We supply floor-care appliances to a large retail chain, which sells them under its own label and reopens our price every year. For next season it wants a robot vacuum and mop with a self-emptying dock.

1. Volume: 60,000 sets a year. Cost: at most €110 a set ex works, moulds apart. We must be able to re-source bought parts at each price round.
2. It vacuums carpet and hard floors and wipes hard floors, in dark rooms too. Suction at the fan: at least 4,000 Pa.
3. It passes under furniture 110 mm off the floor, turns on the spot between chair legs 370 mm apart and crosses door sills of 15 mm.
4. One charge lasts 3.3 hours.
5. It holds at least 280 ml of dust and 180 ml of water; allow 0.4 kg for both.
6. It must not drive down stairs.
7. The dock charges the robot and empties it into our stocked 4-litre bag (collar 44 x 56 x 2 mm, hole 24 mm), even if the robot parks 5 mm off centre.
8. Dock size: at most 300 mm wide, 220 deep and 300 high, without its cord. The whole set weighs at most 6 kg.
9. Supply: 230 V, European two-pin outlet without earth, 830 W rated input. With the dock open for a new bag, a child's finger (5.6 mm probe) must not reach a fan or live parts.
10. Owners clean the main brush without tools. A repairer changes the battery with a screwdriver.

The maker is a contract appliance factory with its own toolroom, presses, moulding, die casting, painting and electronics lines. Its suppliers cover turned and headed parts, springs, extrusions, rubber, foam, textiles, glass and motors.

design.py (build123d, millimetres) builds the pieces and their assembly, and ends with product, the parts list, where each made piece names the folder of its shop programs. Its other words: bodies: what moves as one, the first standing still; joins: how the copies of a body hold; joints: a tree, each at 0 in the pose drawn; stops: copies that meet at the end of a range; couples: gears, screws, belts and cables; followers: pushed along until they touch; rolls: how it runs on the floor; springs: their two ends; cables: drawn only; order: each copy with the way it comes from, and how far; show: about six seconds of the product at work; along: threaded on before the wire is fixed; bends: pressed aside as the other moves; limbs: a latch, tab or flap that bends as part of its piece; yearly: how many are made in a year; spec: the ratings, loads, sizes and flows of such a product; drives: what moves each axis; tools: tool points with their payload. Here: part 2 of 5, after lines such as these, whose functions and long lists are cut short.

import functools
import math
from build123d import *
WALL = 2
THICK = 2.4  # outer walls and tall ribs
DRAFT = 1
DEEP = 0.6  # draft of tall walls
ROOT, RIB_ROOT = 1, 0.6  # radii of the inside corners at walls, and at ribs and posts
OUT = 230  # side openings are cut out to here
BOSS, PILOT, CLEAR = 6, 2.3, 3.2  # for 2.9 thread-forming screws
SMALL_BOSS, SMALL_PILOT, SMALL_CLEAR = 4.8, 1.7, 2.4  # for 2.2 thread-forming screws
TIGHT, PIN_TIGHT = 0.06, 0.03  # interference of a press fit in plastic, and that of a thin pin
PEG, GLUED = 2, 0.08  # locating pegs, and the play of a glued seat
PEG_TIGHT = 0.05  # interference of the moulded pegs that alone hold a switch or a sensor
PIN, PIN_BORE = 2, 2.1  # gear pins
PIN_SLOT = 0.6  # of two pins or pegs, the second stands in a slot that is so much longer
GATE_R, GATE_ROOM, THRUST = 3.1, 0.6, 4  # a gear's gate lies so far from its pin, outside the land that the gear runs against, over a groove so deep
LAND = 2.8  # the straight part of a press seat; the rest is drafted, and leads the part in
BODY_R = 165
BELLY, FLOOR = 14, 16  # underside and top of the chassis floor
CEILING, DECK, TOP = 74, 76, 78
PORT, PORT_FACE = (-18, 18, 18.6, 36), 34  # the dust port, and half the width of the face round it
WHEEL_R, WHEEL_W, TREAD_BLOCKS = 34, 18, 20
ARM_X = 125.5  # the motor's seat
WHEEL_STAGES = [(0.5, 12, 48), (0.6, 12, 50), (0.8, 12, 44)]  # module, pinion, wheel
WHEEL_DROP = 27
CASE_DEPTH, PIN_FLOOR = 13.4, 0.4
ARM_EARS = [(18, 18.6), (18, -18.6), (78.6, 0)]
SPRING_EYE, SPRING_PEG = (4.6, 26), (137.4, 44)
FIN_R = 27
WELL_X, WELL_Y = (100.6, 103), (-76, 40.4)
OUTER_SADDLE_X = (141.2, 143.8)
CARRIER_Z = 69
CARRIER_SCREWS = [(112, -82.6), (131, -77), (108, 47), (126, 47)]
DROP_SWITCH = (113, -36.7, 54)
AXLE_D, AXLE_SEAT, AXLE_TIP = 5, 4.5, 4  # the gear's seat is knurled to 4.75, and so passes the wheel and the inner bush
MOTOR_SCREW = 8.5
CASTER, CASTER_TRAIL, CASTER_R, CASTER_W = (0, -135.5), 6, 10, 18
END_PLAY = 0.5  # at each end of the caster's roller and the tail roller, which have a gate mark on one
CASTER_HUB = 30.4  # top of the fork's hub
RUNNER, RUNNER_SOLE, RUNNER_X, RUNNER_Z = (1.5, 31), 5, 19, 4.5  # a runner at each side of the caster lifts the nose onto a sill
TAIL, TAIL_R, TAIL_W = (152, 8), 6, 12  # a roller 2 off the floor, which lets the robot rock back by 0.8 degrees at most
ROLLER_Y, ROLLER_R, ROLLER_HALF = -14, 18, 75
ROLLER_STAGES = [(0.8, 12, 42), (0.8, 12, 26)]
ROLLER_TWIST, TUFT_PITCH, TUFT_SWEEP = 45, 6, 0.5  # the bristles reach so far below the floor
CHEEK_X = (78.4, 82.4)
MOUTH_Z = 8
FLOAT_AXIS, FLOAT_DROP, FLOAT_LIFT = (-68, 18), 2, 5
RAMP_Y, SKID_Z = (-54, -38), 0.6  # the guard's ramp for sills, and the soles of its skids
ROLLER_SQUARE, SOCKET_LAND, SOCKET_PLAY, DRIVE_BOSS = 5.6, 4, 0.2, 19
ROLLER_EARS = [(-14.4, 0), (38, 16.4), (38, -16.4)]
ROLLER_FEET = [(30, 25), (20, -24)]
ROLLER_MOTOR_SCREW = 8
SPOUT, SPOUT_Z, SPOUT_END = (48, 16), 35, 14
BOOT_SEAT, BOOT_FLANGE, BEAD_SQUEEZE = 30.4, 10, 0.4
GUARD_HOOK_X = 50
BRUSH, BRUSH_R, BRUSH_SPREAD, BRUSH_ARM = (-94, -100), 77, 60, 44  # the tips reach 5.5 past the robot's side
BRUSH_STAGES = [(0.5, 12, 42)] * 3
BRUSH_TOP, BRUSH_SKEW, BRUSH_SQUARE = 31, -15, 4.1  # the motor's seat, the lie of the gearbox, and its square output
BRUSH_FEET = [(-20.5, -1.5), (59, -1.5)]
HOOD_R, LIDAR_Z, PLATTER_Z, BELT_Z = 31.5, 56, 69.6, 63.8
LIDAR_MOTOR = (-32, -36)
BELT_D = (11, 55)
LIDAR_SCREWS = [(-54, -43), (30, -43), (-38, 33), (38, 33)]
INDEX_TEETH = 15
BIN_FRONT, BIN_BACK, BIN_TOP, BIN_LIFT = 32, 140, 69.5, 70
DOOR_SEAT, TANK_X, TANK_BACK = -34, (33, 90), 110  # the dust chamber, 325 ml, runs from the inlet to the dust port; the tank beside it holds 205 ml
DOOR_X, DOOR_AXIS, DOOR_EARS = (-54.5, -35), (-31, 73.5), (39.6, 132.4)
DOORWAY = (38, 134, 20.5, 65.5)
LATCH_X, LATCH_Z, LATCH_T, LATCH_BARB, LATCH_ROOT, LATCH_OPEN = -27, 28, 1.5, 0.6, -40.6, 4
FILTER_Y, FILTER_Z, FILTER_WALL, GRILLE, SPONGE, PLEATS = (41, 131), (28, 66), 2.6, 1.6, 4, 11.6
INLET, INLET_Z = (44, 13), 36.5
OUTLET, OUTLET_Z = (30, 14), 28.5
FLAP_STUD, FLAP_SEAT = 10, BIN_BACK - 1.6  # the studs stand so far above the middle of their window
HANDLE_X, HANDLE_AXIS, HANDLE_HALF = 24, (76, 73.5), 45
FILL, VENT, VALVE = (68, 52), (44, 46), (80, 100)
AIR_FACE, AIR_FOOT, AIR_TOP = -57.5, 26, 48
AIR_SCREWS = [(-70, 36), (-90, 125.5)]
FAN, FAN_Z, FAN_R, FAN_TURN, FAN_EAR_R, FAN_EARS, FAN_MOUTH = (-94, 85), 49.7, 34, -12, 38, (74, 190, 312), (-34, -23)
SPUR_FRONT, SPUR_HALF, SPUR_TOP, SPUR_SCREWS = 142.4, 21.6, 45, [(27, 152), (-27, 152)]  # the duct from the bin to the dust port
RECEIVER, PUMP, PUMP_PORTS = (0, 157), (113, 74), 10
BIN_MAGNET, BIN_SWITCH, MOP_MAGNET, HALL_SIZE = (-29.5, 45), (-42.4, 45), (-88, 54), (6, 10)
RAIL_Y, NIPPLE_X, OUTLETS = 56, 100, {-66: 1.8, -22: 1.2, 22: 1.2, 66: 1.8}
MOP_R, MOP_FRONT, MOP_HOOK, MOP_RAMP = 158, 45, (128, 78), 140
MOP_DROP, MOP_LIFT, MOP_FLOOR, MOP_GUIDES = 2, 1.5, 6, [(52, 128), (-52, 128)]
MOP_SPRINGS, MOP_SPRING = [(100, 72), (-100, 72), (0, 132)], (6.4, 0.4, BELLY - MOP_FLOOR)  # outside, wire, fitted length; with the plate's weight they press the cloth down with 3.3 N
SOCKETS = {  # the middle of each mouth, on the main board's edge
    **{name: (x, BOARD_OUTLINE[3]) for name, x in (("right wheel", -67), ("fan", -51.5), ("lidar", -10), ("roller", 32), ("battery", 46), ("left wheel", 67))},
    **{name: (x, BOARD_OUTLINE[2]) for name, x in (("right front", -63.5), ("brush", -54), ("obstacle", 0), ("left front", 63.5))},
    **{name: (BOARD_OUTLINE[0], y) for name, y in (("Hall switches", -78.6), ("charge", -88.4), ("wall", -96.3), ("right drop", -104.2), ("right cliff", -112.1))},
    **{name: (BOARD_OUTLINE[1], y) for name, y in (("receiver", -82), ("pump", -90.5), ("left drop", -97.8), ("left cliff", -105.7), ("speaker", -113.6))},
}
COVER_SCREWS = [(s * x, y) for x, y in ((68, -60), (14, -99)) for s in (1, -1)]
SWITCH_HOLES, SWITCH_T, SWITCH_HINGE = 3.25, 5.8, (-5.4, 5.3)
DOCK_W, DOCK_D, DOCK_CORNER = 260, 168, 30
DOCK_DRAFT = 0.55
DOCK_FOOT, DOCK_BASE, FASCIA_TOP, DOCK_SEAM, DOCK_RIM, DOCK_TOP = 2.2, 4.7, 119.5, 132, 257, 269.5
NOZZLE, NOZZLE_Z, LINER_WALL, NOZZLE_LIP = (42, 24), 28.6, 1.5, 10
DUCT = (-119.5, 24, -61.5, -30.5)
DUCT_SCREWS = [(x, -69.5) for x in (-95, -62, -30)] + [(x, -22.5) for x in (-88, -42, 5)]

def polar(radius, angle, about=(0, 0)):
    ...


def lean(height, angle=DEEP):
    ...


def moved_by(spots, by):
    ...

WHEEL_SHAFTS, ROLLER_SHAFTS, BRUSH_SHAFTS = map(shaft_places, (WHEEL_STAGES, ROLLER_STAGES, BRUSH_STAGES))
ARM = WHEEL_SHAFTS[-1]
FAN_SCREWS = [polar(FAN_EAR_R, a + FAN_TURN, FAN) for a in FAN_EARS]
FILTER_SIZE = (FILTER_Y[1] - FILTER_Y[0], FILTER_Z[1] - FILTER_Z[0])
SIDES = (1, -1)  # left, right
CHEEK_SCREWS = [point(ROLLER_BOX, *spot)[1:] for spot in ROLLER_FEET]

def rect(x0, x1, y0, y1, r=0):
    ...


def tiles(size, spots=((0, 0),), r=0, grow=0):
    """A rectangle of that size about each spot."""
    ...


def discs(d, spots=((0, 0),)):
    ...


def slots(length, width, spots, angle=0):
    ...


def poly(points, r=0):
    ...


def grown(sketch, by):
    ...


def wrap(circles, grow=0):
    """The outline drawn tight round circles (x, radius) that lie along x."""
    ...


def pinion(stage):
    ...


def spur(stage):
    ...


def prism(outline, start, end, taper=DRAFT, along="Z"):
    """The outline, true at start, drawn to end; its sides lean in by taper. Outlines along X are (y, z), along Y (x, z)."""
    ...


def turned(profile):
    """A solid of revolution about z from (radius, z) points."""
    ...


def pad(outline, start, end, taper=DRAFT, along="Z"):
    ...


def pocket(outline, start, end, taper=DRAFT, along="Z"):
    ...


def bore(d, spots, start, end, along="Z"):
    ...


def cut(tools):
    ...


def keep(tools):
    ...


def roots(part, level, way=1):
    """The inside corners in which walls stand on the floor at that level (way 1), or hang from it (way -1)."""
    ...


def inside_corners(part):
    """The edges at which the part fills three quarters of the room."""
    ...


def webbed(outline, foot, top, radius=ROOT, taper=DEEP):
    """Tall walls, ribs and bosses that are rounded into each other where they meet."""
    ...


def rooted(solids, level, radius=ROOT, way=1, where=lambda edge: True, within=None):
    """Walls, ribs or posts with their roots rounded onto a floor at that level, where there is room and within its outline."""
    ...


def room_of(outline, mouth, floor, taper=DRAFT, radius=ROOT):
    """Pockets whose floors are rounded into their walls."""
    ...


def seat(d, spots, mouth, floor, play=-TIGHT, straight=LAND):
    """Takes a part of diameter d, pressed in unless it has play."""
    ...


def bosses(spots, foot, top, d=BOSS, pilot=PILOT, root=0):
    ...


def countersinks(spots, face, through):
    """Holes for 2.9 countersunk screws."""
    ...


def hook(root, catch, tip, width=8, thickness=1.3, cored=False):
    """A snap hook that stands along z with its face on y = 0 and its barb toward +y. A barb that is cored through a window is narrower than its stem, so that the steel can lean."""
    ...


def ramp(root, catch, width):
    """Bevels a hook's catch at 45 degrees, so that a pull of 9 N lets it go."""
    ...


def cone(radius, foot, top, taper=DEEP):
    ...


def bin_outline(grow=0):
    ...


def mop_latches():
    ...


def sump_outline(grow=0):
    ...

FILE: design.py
def saddles(side):
    """The split bearings of a wheel arm."""
    bore(29.05, [(-ARM, WHEEL_R)], side * (WELL_X[0] - 0.2), side * (WELL_X[1] + 0.2), "X")
    bore(6.2, [(-ARM, WHEEL_R)], side * (OUTER_SADDLE_X[0] - 0.2), side * (OUTER_SADDLE_X[1] + 0.2), "X")


def make_bottom_cover():
    half = [(89, -56), (89, -82), (72, -93), (56, -121)]
    foot, middle, reach = BELLY - WALL, CASTER[1], RUNNER[1] / 2
    ramps = poly([(middle - reach, foot), (middle - RUNNER_SOLE / 2, RUNNER_Z), (middle + RUNNER_SOLE / 2, RUNNER_Z), (middle + reach, foot)]).face()
    ramps = ramps.fillet_2d(5, ramps.vertices().group_by(Axis.Y)[0])
    with BuildPart() as cover:
        pad(poly(half + [(-x, y) for x, y in half[::-1]], 4) + discs(41, [CASTER]) + tiles((2 * RUNNER_X + 4, RUNNER[1] + 1), [CASTER], 1), BELLY - WALL, BELLY, 0)
        runners = rooted(prism(tiles(RUNNER, moved_by([(s * RUNNER_X, 0) for s in SIDES], CASTER)), foot, 0), foot, RIB_ROOT, -1)
        add([runner & prism(ramps, -OUT, OUT, 0, "X")[0] for runner in runners])
        bore(33.4, [CASTER], BELLY - WALL, BELLY)
        pad(tiles((3, 2.8), [(s * x, FLOAT_AXIS[0]) for s in SIDES for x in (76.2, 84.6)]), BELLY, FLOAT_AXIS[1] - 1.55, 0)
        countersinks(COVER_SCREWS, BELLY - WALL, BELLY)
    return cover.part


def caster_axle_hole():
    return prism(discs(3 - TIGHT, [(-CASTER_TRAIL, CASTER_R)]), -13, 60, 0, "X")


def make_caster_fork():
    foot = BELLY + 0.3
    with BuildPart() as fork:
        pad(discs(36.6), foot, 23.4)
        pocket(discs(33), foot, 21.4)
        for s in SIDES:
            cheek = poly([(-CASTER_TRAIL - 5, 21.4), (-CASTER_TRAIL - 4.2, 8), (-CASTER_TRAIL - 2, 6), (-CASTER_TRAIL + 2, 6), (2, 14), (3, 21.4)])
            add(prism(cheek, s * 8, s * 13, 0, "X")[0] & prism(rect(s * (CASTER_W / 2 + END_PLAY), s * 12, -20, 20), 21.4, 5)[0])
            pad(rect(s * (CASTER_W / 2 + END_PLAY), s * 16, -16, -8) & discs(35), 21.4, foot)  # ties the cheek to the ring
        pad(discs(8.2), 23.4, CASTER_HUB, DEEP)
        seat(4, [(0, 0)], CASTER_HUB, 21.4)
        cut(caster_axle_hole())
    return fork.part


def make_caster_roller():
    half = CASTER_W / 2
    with BuildPart() as roller:
        with BuildSketch(Plane.XZ):
            with BuildLine():
                ThreePointArc((CASTER_R - 2, -half), (CASTER_R, 0), (CASTER_R - 2, half))
                Polyline((CASTER_R - 2, half), (1.65, half), (1.55, 0), (1.65, -half), (CASTER_R - 2, -half))
            make_face()
        revolve(axis=Axis.Z)
        for s in SIDES:
            pocket(discs(13.4) - discs(6.2), s * half, s * 1)
    return roller.part


def make_tail_roller():
    half = TAIL_W / 2
    with BuildPart() as roller:
        with BuildSketch(Plane.XZ):
            with BuildLine():
                ThreePointArc((TAIL_R - 1.2, -half), (TAIL_R, 0), (TAIL_R - 1.2, half))
                Polyline((TAIL_R - 1.2, half), (PIN_BORE / 2 + 0.1, half), (PIN_BORE / 2, 0), (PIN_BORE / 2 + 0.1, -half), (TAIL_R - 1.2, -half))
            make_face()
        revolve(axis=Axis.Z)
        for s in SIDES:
            pocket(discs(7.4) - discs(4.6), s * half, s * 1)
    return roller.part


# ---------------------------------------------------------------- robot: drive wheels


def arm_outline(grow=0):
    return wrap([(0, 15.2), (ARM, 21.4)], grow)


def gear_tray(outline, ears, shafts):
    """An open gear case, with ears for its cover's screws and holes for the gear pins."""
    add(webbed(outline() + discs(SMALL_BOSS, ears), CASE_DEPTH, 0, taper=DRAFT))
    cut(room_of(outline(-WALL), CASE_DEPTH, WALL))
    pocket(discs(SMALL_PILOT, ears), CASE_DEPTH, CASE_DEPTH - 9, DEEP)
    bore(PIN - PIN_TIGHT, [(x, 0) for x in shafts], PIN_FLOOR, WALL)


def gate_grooves(spots):
    """Room round the thrust lands, in which the gears' gate marks turn."""
    return discs(2 * GATE_R + 2.4, spots) - discs(THRUST, spots)


def gear_lid(outline, ears, shafts):
    top = CASE_DEPTH + WALL
    pad(outline() + discs(SMALL_BOSS + 0.6, ears), CASE_DEPTH, top, 0)
    pad(discs(5, [(x, 0) for x in shafts]), top, top + 0.6, 0)
    bore(PIN + 0.04, [(x, 0) for x in shafts], CASE_DEPTH, CASE_DEPTH + 1.2)
    pocket(gate_grooves([(shafts[-1], 0)]), CASE_DEPTH, CASE_DEPTH + GATE_ROOM, 0)
    bore(SMALL_CLEAR, ears, CASE_DEPTH, top)


@functools.cache
def make_left_wheel_arm():
    first, axle = [(WHEEL_SHAFTS[1], 0)], [(ARM, 0)]
    with BuildPart() as arm:
        gear_tray(arm_outline, ARM_EARS, WHEEL_SHAFTS[1:-1])
        pad(discs(THRUST, first) - discs(PIN - PIN_TIGHT, first), WALL, 2.8, 0)  # holds the first gear's gate mark off the floor
        # The motor's sleeve is the arm's pivot; its fin works the drop switch and meets the stop
        add(rooted(prism(discs(29.2), 0, -30, DEEP), 0, way=-1, within=arm_outline(-0.3)))
        fin = rect(-1.3, 1.3, 13.4, FIN_R)
        for d, end in ((29.4, WELL_X[1] + 0.1 - ARM_X), (30.2, 0)):  # its foot is rounded into the sleeve, and into the case
            add(webbed(fin + (discs(d) & rect(-3, 3, 13.4, FIN_R)), CASE_DEPTH, end))
        cut(room_of(discs(25 + 2 * lean(30)), -30, 0, DEEP))
        pad(poly([(0, 14), (9, 15), (8.6, 29.6), (0, 29.6)], 0.8), CASE_DEPTH, CASE_DEPTH - 3, 0)
        bore(2.6, [SPRING_EYE], 0, CASE_DEPTH)
        bore(6.5, [(0, 0)], 0, WALL)
        bore(2.8, [(0, s * MOTOR_SCREW) for s in SIDES], 0, WALL)
        # Seat of the inner bush
        add(rooted(prism(discs(12.8, axle), 0, -4.4), 0, way=-1))
        seat(9, axle, WALL, -3)
        bore(5.6, axle, -4.4, -3)
    return arm.part


def make_right_wheel_arm():
    with BuildPart() as arm:
        add(make_left_wheel_arm())
        mirror(about=Plane.XZ, mode=Mode.REPLACE)
    return arm.part


def make_arm_cover():
    with BuildPart() as cover:
        gear_lid(arm_outline, ARM_EARS, WHEEL_SHAFTS[1:-1])
        pad(discs(11.4, [(ARM, 0)]), CASE_DEPTH, 9)
        seat(8, [(ARM, 0)], 9, 14)
        pad(discs(6), CASE_DEPTH + WALL, OUTER_SADDLE_X[1] - ARM_X, 0)  # outer pivot
        pocket(discs(2.6), CASE_DEPTH, OUTER_SADDLE_X[1] - ARM_X - 1.5)
    return cover.part


@functools.cache
def make_left_wheel_carrier():
    x, y, z = DROP_SWITCH
    pegs = [(x + s * SWITCH_HOLES, y) for s in SIDES]
    stop_y = -ARM + (FIN_R - 0.15) * math.sin(math.radians(WHEEL_DROP)) + 1.15 * math.cos(math.radians(WHEEL_DROP))
    with BuildPart() as carrier:
        roof = poly([(WELL_X[0] - 0.3, WELL_Y[0] - 0.3), (128, WELL_Y[0] - 0.3), (144.1, -63), (144.1, -48), (132.3, -36), (132.3, WELL_Y[1] + 0.3), (WELL_X[0] - 0.3, WELL_Y[1] + 0.3)])
        roof += [rect(x - 4.5, x + 4.5, y * 0.7, y + math.copysign(4.5, y), 3) for x, y in CARRIER_SCREWS]
        pad(roof, CARRIER_Z, CARRIER_Z + WALL, 0)
        walls = rect(*WELL_X, *WELL_Y) + rect(WELL_X[0], 123, WELL_Y[0], WELL_Y[0] + THICK) + rect(WELL_X[0], 121, WELL_Y[1] - THICK, WELL_Y[1])
        add(rooted(prism(walls + rect(*OUTER_SADDLE_X, -ARM - 6.5, -ARM + 6.5), CARRIER_Z, WHEEL_R, DEEP), CARRIER_Z, way=-1, within=roof))
        saddles(1)
        ribs = [
            (rect(129.6, 132, -26, 30), WHEEL_R + 21.3),  # the arm bears on this rib
            (rect(129.6, 132, -73, WELL_Y[1]), WHEEL_R + FIN_R + 1),  # stiffeners from screw to screw, and from saddle to saddle
            (rect(WELL_X[1] - 1, OUTER_SADDLE_X[0] + 1, -ARM - 1, -ARM + 1), WHEEL_R + SPRING_EYE[1] + 4.4),
            (rect(122, 124.4, stop_y - 0.2, stop_y + 11), 52),  # the arm stops on this rib when it drops
            (rect(122, 124.4, stop_y + 5, stop_y + 18), 60)]
        add(rooted([prism(rib, CARRIER_Z, foot)[0] for rib, foot in ribs], CARRIER_Z, RIB_ROOT, -1, within=roof))
        pad(discs(4, pegs), CARRIER_Z, z + SWITCH_T)
        pad(discs(PEG + PEG_TIGHT, pegs), z + SWITCH_T, z + 1, 0)
        pocket(rect(WELL_X[1] + 0.3, WELL_X[1] + 3.6, -38, -28, 1), CARRIER_Z - ROOT, CARRIER_Z + WALL, 0)  # way for the switch's lead
        countersinks(CARRIER_SCREWS, CARRIER_Z + WALL, CARRIER_Z)
    return carrier.part


def make_right_wheel_carrier():
    with BuildPart() as carrier:
        add(make_left_wheel_carrier())
        mirror(about=Plane.YZ, mode=Mode.REPLACE)
    return carrier.part


def plain_pinion(stage, shaft):
    with BuildPart() as part:
        pad(pinion(stage), 0, 6, 0)
        bore(shaft - TIGHT, [(0, 0)], 0, 6)
    return part.part


def double_gear(driven, wheel_z, driving, pinion_z, hub=None):
    """A wheel and the next stage's pinion in one, running on a pin."""
    with BuildPart() as part:
        pad(spur(driven), *wheel_z, 0)
        root = driven[0] * (driven[2] - 3.2)
        pocket(discs(root - 4) - discs(driving[0] * (driving[1] + 3)), wheel_z[0], wheel_z[0] + 0.8, 0)
        pocket(discs(root - 4) - discs(driving[0] * (driving[1] + 3)), wheel_z[1], wheel_z[1] - 0.8, 0)
        pad(pinion(driving), *pinion_z, 0)
        if hub:
            pad(discs(8), *hub, 0)
        bore(PIN_BORE, [(0, 0)], -1, 15)
    return part.part


def make_motor_pinion():
    return plain_pinion(WHEEL_STAGES[0], 2)


def make_first_gear():
    return double_gear(WHEEL_STAGES[0], (3, 6.8), WHEEL_STAGES[1], (6.8, 13.2))


def make_second_gear():
    return double_gear(WHEEL_STAGES[1], (9.2, 13), WHEEL_STAGES[2], (2.2, 9.2), (13, 13.2))


def make_axle_gear():
    with BuildPart() as part:
        pad(spur(WHEEL_STAGES[2]), 2.8, 8.4, 0)
        for start, end in ((2.8, 4.4), (8.4, 6.8)):
            pocket(discs(28) - discs(9.4), start, end, 0)
        pad(discs(8.4), 2.2, 2.8, 0)  # the other face bears the gate, and runs free: the axle's tip takes the thrust that way
        bore(AXLE_SEAT - TIGHT, [(0, 0)], 2.2, 8.4)
    return part.part


WHEEL_Z = (-1.5 - WHEEL_W, -1.5)
AXLE_PROFILE = [(0, WHEEL_Z[0] - 1.6), (3.7, WHEEL_Z[0] - 1.6), (4, WHEEL_Z[0] - 1.3), (4, WHEEL_Z[0]), (AXLE_D / 2, WHEEL_Z[0]), (AXLE_D / 2, 1.8), (AXLE_SEAT / 2, 2.2),
                (AXLE_SEAT / 2, 8.5), (AXLE_TIP / 2, 8.9), (AXLE_TIP / 2, 13.4), (AXLE_TIP / 2 - 0.4, 13.8), (0, 13.8)]


def make_axle():
    with BuildPart() as axle:
        add(turned(AXLE_PROFILE))
    return axle.part


def wheel_rim():
    return cone(WHEEL_R - 4, WHEEL_Z[1], WHEEL_Z[0])


def make_wheel():
    web = WHEEL_Z[0] + WALL
    with BuildPart() as wheel:
        add(wheel_rim())
        pocket(discs(2 * WHEEL_R - 12), WHEEL_Z[1], web, DEEP)
        pad(discs(10.4), web, -4.8)
        fillet(roots(wheel.part, web), ROOT)
        spoke = rooted(prism(rect(4, WHEEL_R - 5.5, -0.75, 0.75), web, web + 7), web, RIB_ROOT)[0]
        add([Rot(0, 0, 60 * k) * spoke for k in range(6)])
        bore(AXLE_D - TIGHT, [(0, 0)], WHEEL_Z[0], WHEEL_Z[0] + LAND)
        seat(AXLE_D, [(0, 0)], -4.8, WHEEL_Z[0] + LAND)
    return wheel.part


def make_tyre():
    middle = sum(WHEEL_Z) / 2
    with BuildPart() as tyre:
        for row, end in enumerate(WHEEL_Z):
            gaps = [Rot(0, 0, (k + row / 2) * 360 / TREAD_BLOCKS) * rect(WHEEL_R - 2, WHEEL_R + 2, -1.8, 1.8) for k in range(TREAD_BLOCKS)]
            pad(discs(2 * WHEEL_R) - gaps, middle, end)
        cut(wheel_rim())
    return tyre.part


def coil(outer, wire, length):
    with BuildPart() as spring:
        pad(discs(outer) - discs(outer - 2 * wire), 0, length, 0)
    return spring.part


WHEEL_SPRING_Y = (-ARM + 9, SPRING_PEG[1] - 2)
WHEEL_SPRING = (7, 0.8, round(WHEEL_SPRING_Y[1] - WHEEL_SPRING_Y[0], 1))  # outside, wire, fitted length


def make_wheel_spring():
    return coil(*WHEEL_SPRING)


# ---------------------------------------------------------------- robot: roller module


def arch(radius):
    foot = radius + lean(ROLLER_R - MOUTH_Z, 2)
    sides = poly([(ROLLER_Y - foot, MOUTH_Z), (ROLLER_Y + foot, MOUTH_Z), (ROLLER_Y + radius, ROLLER_R), (ROLLER_Y - radius, ROLLER_R)])
    return sides + (discs(2 * radius, [(ROLLER_Y, ROLLER_R)]) & rect(-OUT, OUT, ROLLER_R, OUT))


def housing_spout_way():
    return prism(tiles(SPOUT, [(0, SPOUT_Z)], 3), ROLLER_Y + 4, 80, -DEEP, "Y")


def housing_side_holes(side):
    holes = discs(3 - PIN_TIGHT, [FLOAT_AXIS])
    if side > 0:
        holes += discs(DRIVE_BOSS + 0.3, [(ROLLER_Y, ROLLER_R)]) + discs(SMALL_PILOT, CHEEK_SCREWS)
    return prism(holes, side * (CHEEK_X[0] - 1.8), side * OUT, 0, "X")


def guard_latches():
    return [Pos(s * GUARD_HOOK_X, ROLLER_Y + t * 22.95) * Rot(0, 0, 90 + 90 * t) for s in SIDES for t in SIDES]


def make_roller_housing():
    float_y, float_z = FLOAT_AXIS
    rest = (RAMP_Y[0], BELLY + lean(RAMP_Y[0] - float_y, FLOAT_DROP))  # lands on the bottom cover at the foot of the float
    cheek = poly([(float_y, BELLY), rest, (RAMP_Y[1], MOUTH_Z), (SPOUT_END, MOUTH_Z), (SPOUT_END - 0.5, 36), (-45, 36), (-50, float_z + 4), (float_y, float_z + 4)]) + discs(8, [FLOAT_AXIS])
    with BuildPart() as housing:
        pad(arch(ROLLER_R + 3.5), -CHEEK_X[1], CHEEK_X[1], 0, "X")
        for s in SIDES:
            add(prism(cheek, s * 70, s * CHEEK_X[1], 0, "X")[0] & prism(rect(s * CHEEK_X[0], s * 100, -90, 30), MOUTH_Z, 40, DEEP)[0])
        pad(tiles(SPOUT, [(0, SPOUT_Z)], 5, WALL + 0.25), SPOUT_END, ROLLER_Y + 2, -DEEP, "Y")
        fillet([edge for edge in inside_corners(housing.part) if edge.length > 5], RIB_ROOT)
        pad(tiles((12, 46), [(s * GUARD_HOOK_X, ROLLER_Y) for s in SIDES]), MOUTH_Z, ROLLER_R)  # catches of the guard
        cut([place * ramp(MOUTH_Z, ROLLER_R, 13) for place in guard_latches()])
        for y, z in CHEEK_SCREWS:  # depth of thread for the gearbox's screws
            pad(rect(CHEEK_X[0] - 1.2, CHEEK_X[0] + 1.2, y - 2.8, y + 2.8), MOUTH_Z, z + 2.8, DEEP)
        tunnel = prism(arch(ROLLER_R + 1.5), -90, 90, 0, "X")[0] & prism(rect(-CHEEK_X[0], CHEEK_X[0], -60, 30), MOUTH_Z, 40, DEEP)[0]
        cut(tunnel.fillet(ROOT, [edge for edge in tunnel.edges() if edge.center().Z > MOUTH_Z + 1 and abs(edge.center().X) > 1]))
        cradle = poly([(ROLLER_Y - 6.75, MOUTH_Z), (ROLLER_Y + 6.75, MOUTH_Z), (ROLLER_Y + 6.55, ROLLER_R), (ROLLER_Y - 6.55, ROLLER_R)]) + discs(13.1, [(ROLLER_Y, ROLLER_R)])
        pocket(cradle, -77, -90, 0, "X")
        cut(housing_spout_way() + housing_side_holes(1) + housing_side_holes(-1))
    return housing.part


def guard_ramp():
    """The ramp's side view. Its crest meets the chassis at the top of the float."""
    (crest_y, foot_y), (float_y, float_z) = RAMP_Y, FLOAT_AXIS
    crest = float_z - (float_z - BELLY + (crest_y + WALL - float_y) * math.sin(math.radians(FLOAT_LIFT))) / math.cos(math.radians(FLOAT_LIFT))
    return poly([(foot_y, MOUTH_Z - WALL), (foot_y, MOUTH_Z), (crest_y + WALL, crest), (crest_y, crest), (crest_y, crest - 0.8)])


def make_roller_guard():
    foot = MOUTH_Z - WALL
    latches = guard_latches()
    skid = poly([(ROLLER_Y - 13, foot), (ROLLER_Y - 1, SKID_Z), (ROLLER_Y + 15, SKID_Z), (ROLLER_Y + 24, foot)])
    with BuildPart() as guard:
        pad(rect(-CHEEK_X[1], CHEEK_X[1], RAMP_Y[1], ROLLER_Y + 26) - rect(-77.5, 77.5, ROLLER_Y - 16, ROLLER_Y + 17, 0.5), foot, MOUTH_Z, 0)
        pad(guard_ramp(), -77, 77, 0, "X")
        for s in SIDES:  # skids, which also close the ends of the mouth
            add(prism(skid, s * 77, s * 83, 0, "X")[0] & prism(rect(s * 78.6, s * 80.8, -60, 30), foot, 0)[0])
        add([place * hook(MOUTH_Z, ROLLER_R, ROLLER_R + 3, cored=True) for place in latches])
        cut([place * prism(rect(-4.5, 4.5, -0.2, 1.6), foot, MOUTH_Z, 0)[0] for place in latches])
        pad(rect(-82, -78.8, ROLLER_Y - 3, ROLLER_Y + 3), MOUTH_Z, ROLLER_R - 6.55)  # holds the bearing cap up
    return guard.part


def roller_case_outline(grow=0):
    return wrap(list(zip(ROLLER_SHAFTS, (13.2, 20.4, 14))), grow)

def make_roller_gear_case():
    shaft = [(ROLLER_SHAFTS[-1], 0)]
    with BuildPart() as case:
        gear_tray(roller_case_outline, ROLLER_EARS, ROLLER_SHAFTS[1:-1])
        for x, y in ROLLER_FEET:
            pad(rect(x - 3.2, x + 3.2, math.copysign(15, y), y + math.copysign(3.2, y), 2), 0, WALL, 0)
        bore(SMALL_CLEAR, ROLLER_FEET, 0, WALL)
        bore(10.1, [(0, 0)], 0, WALL)
        bore(2.8, [(0, s * ROLLER_MOTOR_SCREW) for s in SIDES], 0, WALL)
        pad(discs(DRIVE_BOSS, shaft), 0, -4.2)
        seat(16, shaft, WALL, -3, straight=2)
        bore(13.6, shaft, -4.2, -3)
    return case.part


def make_roller_gear_cover():
    with BuildPart() as cover:
        gear_lid(roller_case_outline, ROLLER_EARS, ROLLER_SHAFTS[1:-1])
        pocket(discs(9), CASE_DEPTH, CASE_DEPTH + GATE_ROOM, 0)  # clears the pinion's gate mark
    return cover.part


def make_roller_pinion():
    return plain_pinion(ROLLER_STAGES[0], 2.3)


def make_roller_middle_gear():
    return double_gear(ROLLER_STAGES[0], (9.2, 13), ROLLER_STAGES[1], (2.2, 9.2), (13, 13.2))


def make_roller_drive_gear():
    with BuildPart() as part:
        pad(spur(ROLLER_STAGES[1]), 2.8, 8.4, 0)
        pocket(discs(14.6) - discs(8.6), 8.4, 5.4, 0)
        pad(discs(10), 2, 2.8, 0)
        pad(discs(8 + TIGHT), -4.4, 2, 0)
        pad(tiles((ROLLER_SQUARE, ROLLER_SQUARE), r=0.3), -4.4, -10.4, 2)
        pocket(discs(4), 8.4, -3.4, DEEP)
        pocket(discs(2.4), -3.4, -9, DEEP)
    return part.part


TUBE = (14, 1.5)


def make_roller_tube():
    with BuildPart() as tube:
        pad(discs(TUBE[0]) - discs(TUBE[0] - 2 * TUBE[1]), -ROLLER_HALF, ROLLER_HALF, 0)
    return tube.part


def roller_end():
    pad(discs(20), 0, WALL, 0)
    pad(discs(TUBE[0] - 2 * TUBE[1] - GLUED / 2), 0, -7, DEEP)


def make_roller_drive_end():
    """The taper of the square that drives it lets the roller tilt 7 degrees: with the guard off, the idle end drops out and the roller pulls off its drive."""
    with BuildPart() as end:
        roller_end()
        pocket(tiles((ROLLER_SQUARE, ROLLER_SQUARE), grow=SOCKET_PLAY / 2), WALL, WALL - SOCKET_LAND, DEEP)
        pocket(discs(8.4), -7, WALL - SOCKET_LAND, DEEP)
    return end.part


def make_roller_idle_end():
    with BuildPart() as end:
        roller_end()
        pocket(discs(7), -7, 0)
        pad(discs(5.4), WALL, 3.4, 0)
        pad(discs(4 + TIGHT), 3.4, 7.2, 0)
    return end.part


def make_bearing_cap():
    with BuildPart() as cap:
        pad(discs(16), 0, 1, 0)
        pad(discs(13), 1, 7, DEEP)
        seat(9, [(0, 0)], 0, 5.2)
        bore(7.2, [(0, 0)], 5.2, 5.8)  # clears the inner ring
    return cap.part


def chevron(section):
    """The section, twisted from the roller's middle to both ends."""
    half = Solid.extrude_linear_with_rotation(section.face().rotate(Axis.Z, -ROLLER_TWIST / 2), (0, 0, 0), (0, 0, ROLLER_HALF), ROLLER_TWIST)
    return [half, half.mirror(Plane.XY)]


def make_roller_blades():
    with BuildPart() as blades:
        pad(discs(TUBE[0] + 4) - discs(TUBE[0]), -ROLLER_HALF, ROLLER_HALF, 0)
        add([Rot(0, 0, a) * half for a in (0, 180) for half in chevron(rect(8, ROLLER_R, -0.8, 0.8))])
    return blades.part


BOOT_RISES, BOOT_WALL = (3.2, 6.2, 1.2, 7.2, 1.2, 7.2, 1.2, 7), 2.3  # heights of the folds over the spout's bore, and the wall square to its axis: the flanks are 0.8 thick
BOOT_START = SPOUT_END + 0.6
BOOT_FOLDS = [(BOOT_START + k * (BOOT_SEAT - BOOT_START) / (len(BOOT_RISES) - 1), rise) for k, rise in enumerate(BOOT_RISES)]


def boot_sleeve(wall):
    return Solid.make_loft([Plane.XY.offset(y) * tiles(SPOUT, r=2.8 + rise - wall, grow=rise - wall).wire() for y, rise in BOOT_FOLDS], ruled=True)


def boot_bore():
    collar = prism(tiles(SPOUT, r=4.6, grow=1.8), SPOUT_END - 5, BOOT_FOLDS[1][0], 0)
    return [*collar, boot_sleeve(BOOT_WALL), *prism(tiles(SPOUT, r=8.4, grow=5.6), BOOT_SEAT, BIN_FRONT + 1, 0)]


def make_boot():
    """Bellows of 40 Shore A from the floating spout to a flange that stands in the chassis, and seals on the bin with a bead."""
    with BuildPart() as boot:
        pad(tiles(SPOUT, r=6, grow=BOOT_FOLDS[0][1]), SPOUT_END - 5, BOOT_FOLDS[0][0], 0)
        add(boot_sleeve(0))
        pad(tiles(SPOUT, r=3, grow=BOOT_FLANGE), BOOT_SEAT, BIN_FRONT, 0)
        pad(tiles(SPOUT, r=9.8, grow=7), BIN_FRONT, BIN_FRONT + 1, 0)
        cut(boot_bore())
        split(bisect_by=Plane((0, 0, BIN_FRONT + lean(BIN_TOP - SPOUT_Z) + BEAD_SQUEEZE), z_dir=(0, *polar(1, 90 - DEEP))), keep=Keep.BOTTOM)  # the bead leans as the bin does
    return boot.part


# ---------------------------------------------------------------- robot: side brush

BRUSH_DEPTH = BRUSH_TOP - FLOOR


def brush_outline(grow=0):
    return slots(BRUSH_SHAFTS[-1] + 27.4 + 2 * grow, 27.4 + 2 * grow, [(BRUSH_SHAFTS[-1] / 2, 0)])


def make_brush_gear_case():
    _, first, second, out = [[(x, 0)] for x in BRUSH_SHAFTS]
    with BuildPart() as case:
        pad(brush_outline(), WALL, BRUSH_DEPTH)
        cut(room_of(brush_outline(-1.8), WALL, BRUSH_DEPTH - WALL))
        pad(discs(4.6, first), BRUSH_DEPTH - WALL, 9.2)
        pad(discs(4.6, second), BRUSH_DEPTH - WALL, 12.8, 0)
        bore(PIN - PIN_TIGHT, first + second, 9, BRUSH_DEPTH - 0.5)
        pad(discs(13.4, out), BRUSH_DEPTH, 19)
        seat(10, out, 19, BRUSH_DEPTH - WALL)
    return case.part


def make_brush_gear_cover():
    _, first, second, out = [[(x, 0)] for x in BRUSH_SHAFTS]
    with BuildPart() as cover:
        pad(brush_outline() + tiles((14, 7), [(x + math.copysign(3.5, 20 - x), y) for x, y in BRUSH_FEET], 3), 0, WALL, 0)
        pad(discs(4.6, first), WALL, 2.2, 0)
        pad(discs(4.6, second), WALL, 5.8)
        pocket(gate_grooves(first), 2.2, 2.2 - GATE_ROOM, 0)
        pocket(gate_grooves(second), 5.8, 5.8 - GATE_ROOM, 0)
        pocket(discs(PIN + 0.04, first) + slots(PIN + PIN_SLOT, PIN + 0.04, second), PIN_FLOOR, 6, 0)  # the first pin locates it, the second only clocks it
        bore(4, out, 0, WALL)
        bore(6.5, [(0, 0)], 0, WALL)
        bore(2.2, [(0, s * MOTOR_SCREW) for s in SIDES], 0, WALL)
        bore(CLEAR, BRUSH_FEET, 0, WALL)
    return cover.part


def make_brush_gear():
    return double_gear(BRUSH_STAGES[0], (0, 3), BRUSH_STAGES[1], (3, 6.6))


def make_brush_drive_gear():
    with BuildPart() as part:
        pad(spur(BRUSH_STAGES[2]), 9.6, 12.6, 0)
        pad(discs(4.8), 2.2, 9.6, DEEP)
        pad(discs(3.9), 0.2, 2.2, 0)
        pad(discs(8), 12.6, 12.8, 0)
        pad(discs(5.94), 12.8, 20, 0)
        pad(tiles((BRUSH_SQUARE, BRUSH_SQUARE)), 20, 23.5, DEEP)
        pocket(discs(SMALL_PILOT), 23.5, 14, DEEP)
        pocket(discs(1.6), 0.2, 10.5, DEEP)
    return part.part


ARM_Z = (5.5, 9.5)
TUFT_ROWS = [  # radius, height of the middle, width, thickness
    (BRUSH_ARM - 7, 7.5, 3.2, 2.2), (BRUSH_ARM, 7.5, 3.2, 2.2), (BRUSH_ARM + 8, 5.6, 4, 2.6), (BRUSH_ARM + 17, 3.2, 5.5, 2.8), (BRUSH_ARM + 26, 2, 7.5, 3), (BRUSH_R - 0.5, 1.8, 10, 3.6)]


def make_tuft():
    """A bundle of nylon bristles, bent down to the floor."""
    with BuildPart() as tuft:
        loft([Plane.YZ.offset(x) * tiles((w, h), [(0, z)], 1) for x, z, w, h in TUFT_ROWS], ruled=True)
    return tuft.part


TUFTS = [Rot(0, 0, s * BRUSH_SPREAD / 2) for s in SIDES]


def make_brush_hub():
    top, floor = BRUSH_TOP - 20, BRUSH_TOP - 23.5
    with BuildPart() as hub:
        add(turned([(0, ARM_Z[0]), (13, ARM_Z[0]), (12.8, 8.5), (8, top), (0, top)]))
        add([place * prism(rect(6, BRUSH_ARM, -2.8, 2.8), *ARM_Z, 2)[0] for place in TUFTS])
        pocket(tiles((BRUSH_SQUARE, BRUSH_SQUARE)), top, floor, DEEP)
        bore(SMALL_CLEAR, [(0, 0)], ARM_Z[0], floor)
        cut([place * make_tuft() for place in TUFTS])
    return hub.part


# ---------------------------------------------------------------- robot: lidar

INDEX_SENSOR, COIL_LEADS = (0, -26.6), 5.8
RANGER_PEGS, RANGER_SCREWS = [(-14, 4), (14, 4)], [(-17, -12.5), (17, -12.5)]


def make_lidar_base():
    top = LIDAR_Z + WALL
    with BuildPart() as base:
        pad(poly([(-59, -49), (35, -49), (35, 14), (43, 26), (43, 38), (-43, 38), (-43, 0), (-59, -28)], 4), LIDAR_Z, top, 0)
        pad(discs(23), top, 60)
        pad(discs(20 - GLUED), 60, 60 + LAND, 0)  # a 6804 bearing is bonded on
        pad(discs(20 - GLUED), 60 + LAND, 67)
        pocket(discs(16 + GLUED), top, 67, -DEEP)
        pocket(discs(3, [(COIL_LEADS, 0)]) + tiles((14, 8), [(SOCKETS["lidar"][0], -41)], 2), LIDAR_Z, top, 0)  # ways for the leads
        bore(3 + GLUED, [(0, 0)], LIDAR_Z, top)
        bore(6.1, [LIDAR_MOTOR], LIDAR_Z, top)
        bore(2.2, moved_by([(s * MOTOR_SCREW, 0) for s in SIDES], LIDAR_MOTOR), LIDAR_Z, top)
        bore(CLEAR, LIDAR_SCREWS, LIDAR_Z, top)
        pocket(tiles((4, 8), [INDEX_SENSOR], grow=GLUED), LIDAR_Z, top, 0)
    return base.part


def belt_groove(pitch_d, reach):
    root = pitch_d / 2 - 1
    return turned([(root, BELT_Z - 0.5), (root + 0.6, BELT_Z - 1.1), (reach, BELT_Z - 1.3), (reach, BELT_Z + 1.3), (root + 0.6, BELT_Z + 1.1), (root, BELT_Z + 0.5)])


def make_lidar_platter():
    top, rim = PLATTER_Z + WALL, 61.4
    with BuildPart() as platter:
        pad(discs(2 * HOOD_R), PLATTER_Z, top)
        pad(discs(2 * HOOD_R - 3.2 - 2 * GLUED) - discs(2 * HOOD_R - 6.4), top, top + 2.4, 0)
        pad(discs(BELT_D[1] + 1.2) - discs(BELT_D[1] - 5), PLATTER_Z, rim)
        ring = discs(54.8) - discs(51.6)
        teeth = [poly([(0, 0), polar(40, a), polar(40, a + (6 if k == 0 else 12))]) for k, a in enumerate(range(0, 360, 360 // INDEX_TEETH))]
        add([solid for tooth in teeth for solid in prism(ring & tooth, rim, 59.4)])
        pad(discs(36), PLATTER_Z, 60)
        seat(32, [(0, 0)], 60, 67, GLUED)  # a 6804 bearing is bonded in
        pocket(discs(29.4), 67, PLATTER_Z)
        fillet(roots(platter.part, PLATTER_Z, -1) + roots(platter.part, top).sort_by(SortBy.RADIUS)[:1], ROOT)
        bore(3 + GLUED, [(0, 0)], PLATTER_Z, top)  # the data emitter looks down through the coils
        bore(2.4, [(COIL_LEADS + 3.4, 0)], PLATTER_Z, top)
        pad(discs(2.9, RANGER_PEGS), top, top + 2.8, 0)
        bore(2.2, RANGER_SCREWS, PLATTER_Z, top)
        cut(belt_groove(BELT_D[1], 34))
    return platter.part


LENSES = {0: 4, -17: 6}
LENS_Z = 85.5


def hood_lens_holes():
    return [prism(discs(d + 0.4, [(x, LENS_Z)]), -18, -70, 0, "Y")[0] for x, d in LENSES.items()]


def make_lidar_hood():
    foot = PLATTER_Z + WALL
    with BuildPart() as hood:
        pad(discs(2 * HOOD_R), foot, 94, DEEP)
        fillet(hood.edges().sort_by(Axis.Z)[-1], 2)
        cut(room_of(discs(2 * HOOD_R - 3.2), foot, 92.2, DEEP))
        cut(hood_lens_holes())
    return hood.part


def make_lidar_pulley():
    with BuildPart() as pulley:
        pad(discs(BELT_D[0] + 1.2), BELT_Z - 2.2, BELT_Z + 2.2, DEEP)
        pocket(discs(7) - discs(4.4), BELT_Z + 2.2, BELT_Z - 0.5, 0)
        pad(discs(4.8), BELT_Z - 2.2, 59, 0)
        bore(2 - TIGHT, [(0, 0)], 59, BELT_Z + 2.2)
        cut(belt_groove(BELT_D[0], 12))
    return pulley.part


# ---------------------------------------------------------------- robot: bin, tank, air and water

FLAP_STUD_D, FLAP_HEAD = 2.4, 3.4


def flap_studs(window, z):
    return [(s * (window[0] / 2 - 5), z + FLAP_STUD) for s in SIDES]


def bin_front_cuts():
    studs = flap_studs(INLET, INLET_Z)
    heads = prism(discs(FLAP_HEAD + 0.3, studs), BIN_FRONT + lean(BIN_TOP - studs[0][1]) + 1.05, -20, 0, "Y")
    return prism(tiles(INLET, [(0, INLET_Z)], 3) + discs(FLAP_STUD_D - 0.1, studs), BIN_FRONT + 4, -20, 0, "Y") + heads


def bin_rear_cuts():
    port = tiles(OUTLET, [(0, OUTLET_Z)], 3) + discs(FLAP_STUD_D - 0.1, flap_studs(OUTLET, OUTLET_Z))
    recess = rect(-OUTLET[0] / 2 - 2.4, OUTLET[0] / 2 + 2.4, OUTLET_Z - OUTLET[1] / 2 - 1.9, OUTLET_Z + FLAP_STUD + 3.4, 2)
    return prism(port, BIN_BACK - 5, FLAP_SEAT, 0, "Y") + prism(recess, FLAP_SEAT, OUT, -DEEP, "Y")


def bin_side_cuts():
    """The door's flat seat, and the doorway in it."""
    return prism(rect(BIN_FRONT - 2, BIN_BACK + 2, FLOOR, BIN_TOP), DOOR_SEAT, -OUT, 0, "X") + prism(rect(*DOORWAY, 2), DOOR_SEAT + 2.8, DOOR_SEAT, 0, "X")


def bin_rooms(inset=0):
    """The dust chamber and the tank."""
    front = BIN_FRONT + WALL + inset
    dust = rect(DOOR_SEAT + WALL + inset, TANK_X[0] - 1.8 - inset, front, BIN_BACK - WALL - inset, 2)
    return dust + rect(TANK_X[0] - 0.2 + inset, TANK_X[1] - WALL - inset, front, TANK_BACK - WALL - inset, 2)


LATCH_Y = BIN_BACK - lean(BIN_TOP - LATCH_Z) + 0.2  # inner face of the door's latch


def make_bin():
    """Dust chamber and water tank in one."""
    barb = poly([(LATCH_X - 3, LATCH_Y - 1), (LATCH_X - 3, LATCH_Y - 0.2), (LATCH_X - 0.8, LATCH_Y + LATCH_BARB), (LATCH_X, LATCH_Y + LATCH_BARB), (LATCH_X, LATCH_Y - 1)])
    with BuildPart() as tub:
        pad(bin_outline(), BIN_TOP, FLOOR, DEEP)
        chamfer(tub.edges().group_by(Axis.Z)[0], 1)  # leads it past the gasket and the boot
        cut(room_of(bin_rooms(), BIN_TOP, FLOOR + WALL, DEEP))
        pad(rect(-20, 20, FLAP_SEAT - WALL - 0.1, BIN_BACK - 1.6), FLOOR + WALL, 45, DEEP)  # behind the discharge flap's seat
        pad(barb, LATCH_Z - 2.5, LATCH_Z + 2.5, 0)
        pad(discs(8, [BIN_MAGNET]) + rect(DOOR_SEAT + 1, BIN_MAGNET[0], BIN_MAGNET[1] - 3, BIN_MAGNET[1] + 3), FLOOR + WALL, FLOOR + 4.4, 0)
        bore(5 + GLUED, [BIN_MAGNET], FLOOR, FLOOR + 3)
        valve_seat(VALVE, FLOOR)
        cut(bin_front_cuts() + bin_rear_cuts() + bin_side_cuts())
    return tub.part


def valve_seat(spot, underside):
    bore(8, [spot], underside, underside + WALL)
    bore(10.2, [spot], underside, underside + 0.8)


def handle_pin_holes(side, d):
    return prism(discs(d, [HANDLE_AXIS]), HANDLE_X + side * (HANDLE_HALF - 9), side * OUT, 0, "X")


def door_pin_holes(end, d):
    """end: 0 at the front, 1 at the rear."""
    way = 2 * end - 1
    return prism(discs(d, [DOOR_AXIS]), DOOR_EARS[end] - way * 9, way * OUT, 0, "Y")


def make_bin_lid():
    top = BIN_TOP + WALL
    with BuildPart() as lid:
        pad(bin_outline() & rect(DOOR_SEAT, OUT, 0, OUT), BIN_TOP, top, 0)
        pad(bin_rooms(0.2) - bin_rooms(1.6), BIN_TOP, BIN_TOP - 1.5, 0)
        bore(14, [FILL], BIN_TOP, top)
        valve_seat(VENT, BIN_TOP)
        for end, s in enumerate(SIDES[::-1]):
            pad(rect(HANDLE_X + s * (HANDLE_HALF + 0.2), HANDLE_X + s * (HANDLE_HALF + 3.6), HANDLE_AXIS[0] - 3.5, HANDLE_AXIS[0] + 3.5), top, DECK - 0.2)
            pad(rect(DOOR_SEAT, 2 * DOOR_AXIS[0] - DOOR_SEAT, DOOR_EARS[end] + s * 0.2, DOOR_EARS[end] + s * 3.6), top, DECK - 0.2)
            cut(handle_pin_holes(s, PIN - PIN_TIGHT) + door_pin_holes(end, PIN - PIN_TIGHT))
    return lid.part


def make_bin_handle():
    (y, z), x0, x1 = HANDLE_AXIS, HANDLE_X - HANDLE_HALF, HANDLE_X + HANDLE_HALF
    with BuildPart() as handle:
        pad(rect(x0, x1, y - 20, y + 26, 8) - rect(x0 + 6, x1 - 6, y - 30, y + 19, 4), z - 2, z + 2)
        heel = rect(y - 2, y + 30, z - 2, z + 2)
        keep(prism(heel.face().fillet_2d(2, heel.vertices().sort_by(Axis((0, 0, 0), (1, 1, 0)))[:1]), -OUT, OUT, 0, "X"))  # its square heel stops it upright
        cut(handle_pin_holes(1, PIN_BORE) + handle_pin_holes(-1, PIN_BORE))
    return handle.part


def filter_outline(grow=0, r=0):
    return rect(FILTER_Y[0] - grow, FILTER_Y[1] + grow, FILTER_Z[0] - grow, FILTER_Z[1] + grow, r)


def latch_slit():
    return prism(rect(BIN_BACK - 1.6, LATCH_Y, LATCH_Z - 7, LATCH_Z + 7), DOOR_X[1], LATCH_ROOT, DEEP, "X")


def latch_window():
    return prism(rect(LATCH_X - 3.6, LATCH_X + 0.1, LATCH_Z - 3.4, LATCH_Z + 3.4), LATCH_Y - 0.5, OUT, 0, "Y")


def make_bin_door():
    """The whole side of the dust chamber: it carries the filter behind a grille, hangs on two pins and latches at its rear end."""
    (outer, inner), (x, z) = DOOR_X, DOOR_AXIS
    panes = [(sum(FILTER_Y) / 2 + k * 17.4, sum(FILTER_Z) / 2 + s * 9) for k in range(-2, 3) for s in SIDES]
    with BuildPart() as door:
        pad(filter_outline(FILTER_WALL, 2), inner - WALL, outer, DEEP, "X")
        chamfer(door.edges().group_by(Axis.X)[0], 0.8)  # leads it past the gasket
        pad(rect(BIN_FRONT + 1.6, BIN_BACK - 1.6, FLOOR + 0.6, z - 2, 1), inner, inner - WALL, 0, "X")
        fillet(inside_corners(door.part), ROOT)
        pocket(filter_outline(), inner - GRILLE, outer, -DEEP, "X")
        pocket(tiles((15.8, 16.4), panes, 1.5), inner, inner - GRILLE, 0, "X")
        pad(rect(BIN_BACK - 3, LATCH_Y + LATCH_T, LATCH_Z - 6, LATCH_Z + 6), inner, LATCH_ROOT - 1.4, DEEP, "X")
        cut(latch_slit())
        pad(rect(LATCH_Y, LATCH_Y + LATCH_T, LATCH_Z - 6, LATCH_Z + 6), inner, LATCH_X + 3.4, DEEP, "X")
        ear = rect(inner, x + 2, z - 2, z + 2)
        ear = ear.face().fillet_2d(2, ear.vertices().sort_by(Axis((0, 0, 0), (1, -1, 0)))[-1:])  # its square heel stops the door level
        for end, way in enumerate(SIDES):
            y = DOOR_EARS[end]
            add(prism(ear, y - way, y + way * 7, 0, "Y")[0] & prism(rect(y, y + way * 6, 60, 80), inner, x + 2, DEEP, "X")[0])
            pad(rect(y, y + way * 6, z - 2, z + 2), inner, inner - WALL, 0, "X")
            cut(door_pin_holes(end, PIN_BORE))
        cut(latch_window())
    return door.part


def flap(window, grip):
    """A silicone leaf over a window, hung on two pull-through studs."""
    with BuildPart() as leaf:
        pad(rect(-window[0] / 2 - 2, window[0] / 2 + 2, -window[1] / 2 - 1.5, FLAP_STUD + 3, 2), 0, 1, 0)
        stud = turned([(0, 0), (FLAP_STUD_D / 2, 0), (FLAP_STUD_D / 2, -grip), (FLAP_HEAD / 2, -grip), (FLAP_HEAD / 2, -grip - 0.3), (1.1, -grip - 1), (0, -grip - 1)])
        add([Pos(*spot) * stud for spot in flap_studs(window, 0)])
    return leaf.part


def make_inlet_flap():
    return flap(INLET, 1)


def make_discharge_flap():
    return flap(OUTLET, 1.9)


def make_fill_plug():
    with BuildPart() as plug:
        pad(discs(20) + rect(0, 18, -4, 4, 2), 0, 1.4, 0)
        pad(discs(14.6) - discs(10.6), 0, -5, 0)
    return plug.part


def air_box_face_cuts():
    """The gasket's flat seat, and the suction chamber behind it."""
    (y0, y1), (x, y) = FILTER_Y, FAN
    room = prism(poly([(AIR_FACE, y0 + 3), (AIR_FACE, y1 - 13), (x - 16, y + 16), (x - 16, y - 16)]), AIR_FOOT, AIR_TOP, 0)[0]
    height = prism(rect(0, OUT, AIR_FOOT + WALL, AIR_TOP - WALL), AIR_FACE, x - 16, DEEP, "X")[0]
    chamber = room & height
    return [chamber.fillet(ROOT, [edge for edge in chamber.edges() if edge.center().X < AIR_FACE - 1]), *prism(rect(y0 - 8, y1 + 8, FLOOR, CEILING), AIR_FACE, 0, 0, "X")]


def make_air_box():
    """The fan's suction chamber, closed all round but toward the filter and the fan."""
    roof, (y0, y1), (x, y) = AIR_TOP - WALL, FILTER_Y, FAN
    face = rect(AIR_FACE - 2.2, AIR_FACE + 1, y0 - 5, y1 + 5)
    mouth = Pos(*FAN) * Rot(0, 0, FAN_TURN) * Pos(*FAN_MOUTH)
    with BuildPart() as box:
        pad(poly([(AIR_FACE - 1, y0 + 1.1), (AIR_FACE - 1, y1 - 11.1), (x - 18.2, y + 17.5), (x - 18.2, y - 17.5)]), roof, AIR_FOOT, DEEP)
        shelf = [(AIR_FACE - 1, 32), (-75, 32), (-98, 55), (-124, 56.5), (-143, 60), (-137.5, 82), (-133, 90), (-94, 129.5), (-86, 129.5), (-78, 123.5), (AIR_FACE - 1, 123.5)]
        pad(poly(shelf) & rect(-OUT, AIR_FACE - 1, 0, OUT), roof, AIR_TOP, 0)
        add(prism(face, roof, FLOOR, DEEP) + prism(face, roof, FILTER_Z[1] + 4.5, DEEP))
        fillet(inside_corners(box.part), ROOT)
        bore(CLEAR, AIR_SCREWS, roof, AIR_TOP)
        bore(26, [FAN], roof - 1, AIR_TOP)
        bosses(FAN_SCREWS, AIR_TOP, FAN_Z + 8, root=RIB_ROOT)
        pad(mouth * rect(-8, 6, -12.2, -10.4), AIR_TOP, 66, DEEP)  # cheek for the exhaust foam
        cut(air_box_face_cuts())
    return box.part


def spur_bore():
    room = prism(rect(THICK - SPUR_HALF, SPUR_HALF - THICK, FLOOR + 2.2, SPUR_TOP - 2.2, 1), SPUR_FRONT - 20, BODY_R - 4.4, 0.5, "Y")
    return room + prism(rect(*PORT, 2), BODY_R - 4.4, BODY_R + 1, 0.5, "Y")


def tail_pin_hole():
    return prism(discs(PIN - PIN_TIGHT, [TAIL]), -TAIL_W, 80, 0, "X")


def make_dust_duct():
    """Leads from the bin's discharge flap through the shell, so that the dock's lip seals on its own face. It carries the beacon receiver and the tail roller."""
    face = (discs(2 * BODY_R) - discs(2 * BODY_R - 2 * THICK)) & rect(-PORT_FACE, PORT_FACE, 0, OUT)
    y, z = TAIL
    with BuildPart() as duct:
        pad(rect(-SPUR_HALF, SPUR_HALF, SPUR_FRONT, OUT) & discs(2 * BODY_R - 1.6), FLOOR, SPUR_TOP, DEEP)
        pad(face, FLOOR, SPUR_TOP, DEEP)
        fillet(inside_corners(duct.part), ROOT)
        pad(face, FLOOR, BELLY, 0)
        pad(tiles((8, 3), [(3 - PORT_FACE, SPUR_SCREWS[0][1])]), FLOOR, FLOOR + WALL, 0)  # takes the gate, clear of the shell
        pad(discs(BOSS, SPUR_SCREWS) + tiles((2 * SPUR_SCREWS[0][0], 1.6), [(0, SPUR_SCREWS[0][1])]), FLOOR, FLOOR + 10.5)
        pocket(discs(PILOT, SPUR_SCREWS), FLOOR, FLOOR + 9, DEEP)
        pad(discs(PEG + PEG_TIGHT, moved_by([(-9, 0), (9, 0)], RECEIVER)), SPUR_TOP, SPUR_TOP + 4, 0)
        lug = poly([(y - 5.5, FLOOR), (y - 3, z - 1.6), (y - 1.4, z - 3), (y + 1.4, z - 3), (y + 3, z - 1.6), (y + 5.5, FLOOR)])
        for s in SIDES:
            add(prism(lug, 0, s * TAIL_W, 0, "X")[0] & prism(rect(s * (TAIL_W / 2 + END_PLAY), s * (TAIL_W / 2 + 3), y - 9, y + 9), FLOOR, 0, DEEP)[0])
        cut(spur_bore() + tail_pin_hole())
    return duct.part


def flat(outline, thickness):
    with BuildPart() as sheet:
        pad(outline, 0, thickness, 0)
    return sheet.part


def make_bin_gasket():
    return flat(filter_outline(4, 1) - filter_outline(-1, 1), 4)


def make_duct_gasket():
    return flat(rect(-SPUR_HALF - 0.6, SPUR_HALF + 0.6, FLOOR + 0.2, SPUR_TOP + 1, 1) - rect(-18.2, 18.2, 19.4, 42.2, 1), 4)


def make_door_seal():
    y0, y1, z0, z1 = DOORWAY
    return flat(rect(y0 - 3.4, y1 + 3.4, z0 - 3.4, z1 + 3.4, 2) - rect(*DOORWAY, 2), 1.5)


def make_pump_sleeve():
    """Grips the pump in its socket, and keeps its pulses from the chassis."""
    with BuildPart() as sleeve:
        pad(discs(21) - discs(17.6), 0, 12, 0)
    return sleeve.part


def make_filter_sponge():
    return flat(tiles(FILTER_SIZE, r=1), SPONGE)


def make_exhaust_foam():
    return flat(tiles((21, 20), r=1), 8)


def make_fan_mount():
    return flat(discs(46) - discs(26), 2)


def make_battery_pad():
    return flat(tiles((70, 18), r=2), 3)


def make_felt_washer():
    return flat(discs(17) - discs(8.4), 1)


def make_floor_lip():
    return flat(tiles((150, MOUTH_Z), r=0.5), 1)


def rail_outline(width):
    length = NIPPLE_X - min(OUTLETS)
    return slots(length + width, width, [(NIPPLE_X - length / 2, RAIL_Y)])


def make_water_rail():
    with BuildPart() as rail:
        pad(rail_outline(9), BELLY, BELLY - 3.6)
        pocket(rail_outline(5.4), BELLY, BELLY - 2, 0)
        for x, d in OUTLETS.items():
            bore(d, [(x, RAIL_Y)], BELLY - 4, BELLY)
    return rail.part


def mop_outline(grow=0):
    with BuildSketch() as outline:
        add(discs(2 * (MOP_R + grow)) & rect(-OUT, OUT, MOP_FRONT - grow, OUT))
        fillet([v for v in outline.vertices() if v.Y < MOP_FRONT + 10], 8 + grow)
        add(rect(grow - TAIL_W - 1, TAIL_W + 1 - grow, TAIL[0] - TAIL_R - 3 + grow, OUT, 3), mode=Mode.SUBTRACT)
    return outline.sketch


def mop_ramp():
    return poly([(MOP_FRONT + 1, 4), (MOP_FRONT + 1, MOP_FLOOR), (MOP_FRONT - 12, BELLY - MOP_LIFT - 0.3), (MOP_FRONT - 14, BELLY - MOP_LIFT - 0.3), (MOP_FRONT - 14, BELLY - MOP_LIFT - 1.1), (MOP_FRONT, 4)])


def make_mop_plate():
    """Floats on three springs and two guide pins, between its hooks and its rests."""
    latches, rim, top = mop_latches(), 8.6, BELLY - MOP_LIFT
    with BuildPart() as plate:
        pad(mop_outline(), 4, rim)
        ribs = [rect(x - 0.7, x + 0.7, 0, OUT) for x in (-110, -77, -44, 44, 77, 110)] + [rect(-OUT, OUT, y - 0.7, y + 0.7) for y in (64, 90, 120)]
        pocket(mop_outline(-1.6) - ribs - (discs(MOP_SPRING[0] + 3.4, MOP_SPRINGS) - discs(MOP_SPRING[0] + 0.8, MOP_SPRINGS)), MOP_FLOOR, rim, 0)
        pocket(sump_outline(1), 7.2, rim, 0)
        pad(mop_ramp(), -MOP_RAMP, MOP_RAMP, 0, "X")
        rests = [MOP_MAGNET, (120, 54), (30, 136), (-30, 136)]
        pad(discs(8, rests), MOP_FLOOR, top)
        pocket(discs(4, rests), top - 3, MOP_FLOOR)
        bore(5 + GLUED, rests, top - 3, top)
        pad(discs(6.2, MOP_GUIDES), MOP_FLOOR, FLOOR + MOP_DROP + 3, DEEP)
        pocket(discs(3.2, MOP_GUIDES), FLOOR + MOP_DROP + 3, rim, DEEP)
        chamfer(plate.edges().group_by(Axis.Z)[-1].filter_by(lambda edge: edge.radius > 2), 0.4)
        bore(7, [(x, RAIL_Y) for x in OUTLETS], 4, MOP_FLOOR)
        add([place * hook(MOP_FLOOR, FLOOR + MOP_DROP, FLOOR + MOP_DROP + 3, cored=True) for place in latches])
        cut([place * prism(rect(-4.5, 4.5, -0.2, 1.6), 4, MOP_FLOOR, 0)[0] for place in latches])
    return plate.part


def make_mop_spring():
    return coil(*MOP_SPRING)


def make_mop_cloth():
    return flat(mop_outline(1), 3)


# ---------------------------------------------------------------- dock


def dock_outline(inset=0):
    return tiles((DOCK_W, DOCK_D), r=DOCK_CORNER - inset, grow=-inset)


def lower_body(inset=0, top=DOCK_SEAM):
    return prism(dock_outline(inset), DOCK_BASE, top, DOCK_DRAFT)[0]


def fascia_field(gap=0):
    """The part of the lower body that the black panel takes."""
    end, top, foot = DOCK_CORNER - DOCK_D / 2 - 2 + gap, FASCIA_TOP + gap, DOCK_BASE - 20
    return prism(poly([(end + lean(top - foot), foot), (end, top), (-DOCK_D, top - lean(DOCK_D + end)), (-DOCK_D, foot)]), -OUT, OUT, 0, "X")[0]


def nozzle_outline(grow=0):
    return tiles(NOZZLE, [(0, NOZZLE_Z)], 4 + grow, grow)


def duct_window():
    return prism(nozzle_outline(-0.4), DUCT[2] + 2, -OUT, 0, "Y")


def cover_outline(grow=0):
    return grown(rect(*DUCT, 3), 4 + grow) + discs(9 + 2 * grow, DUCT_SCREWS)
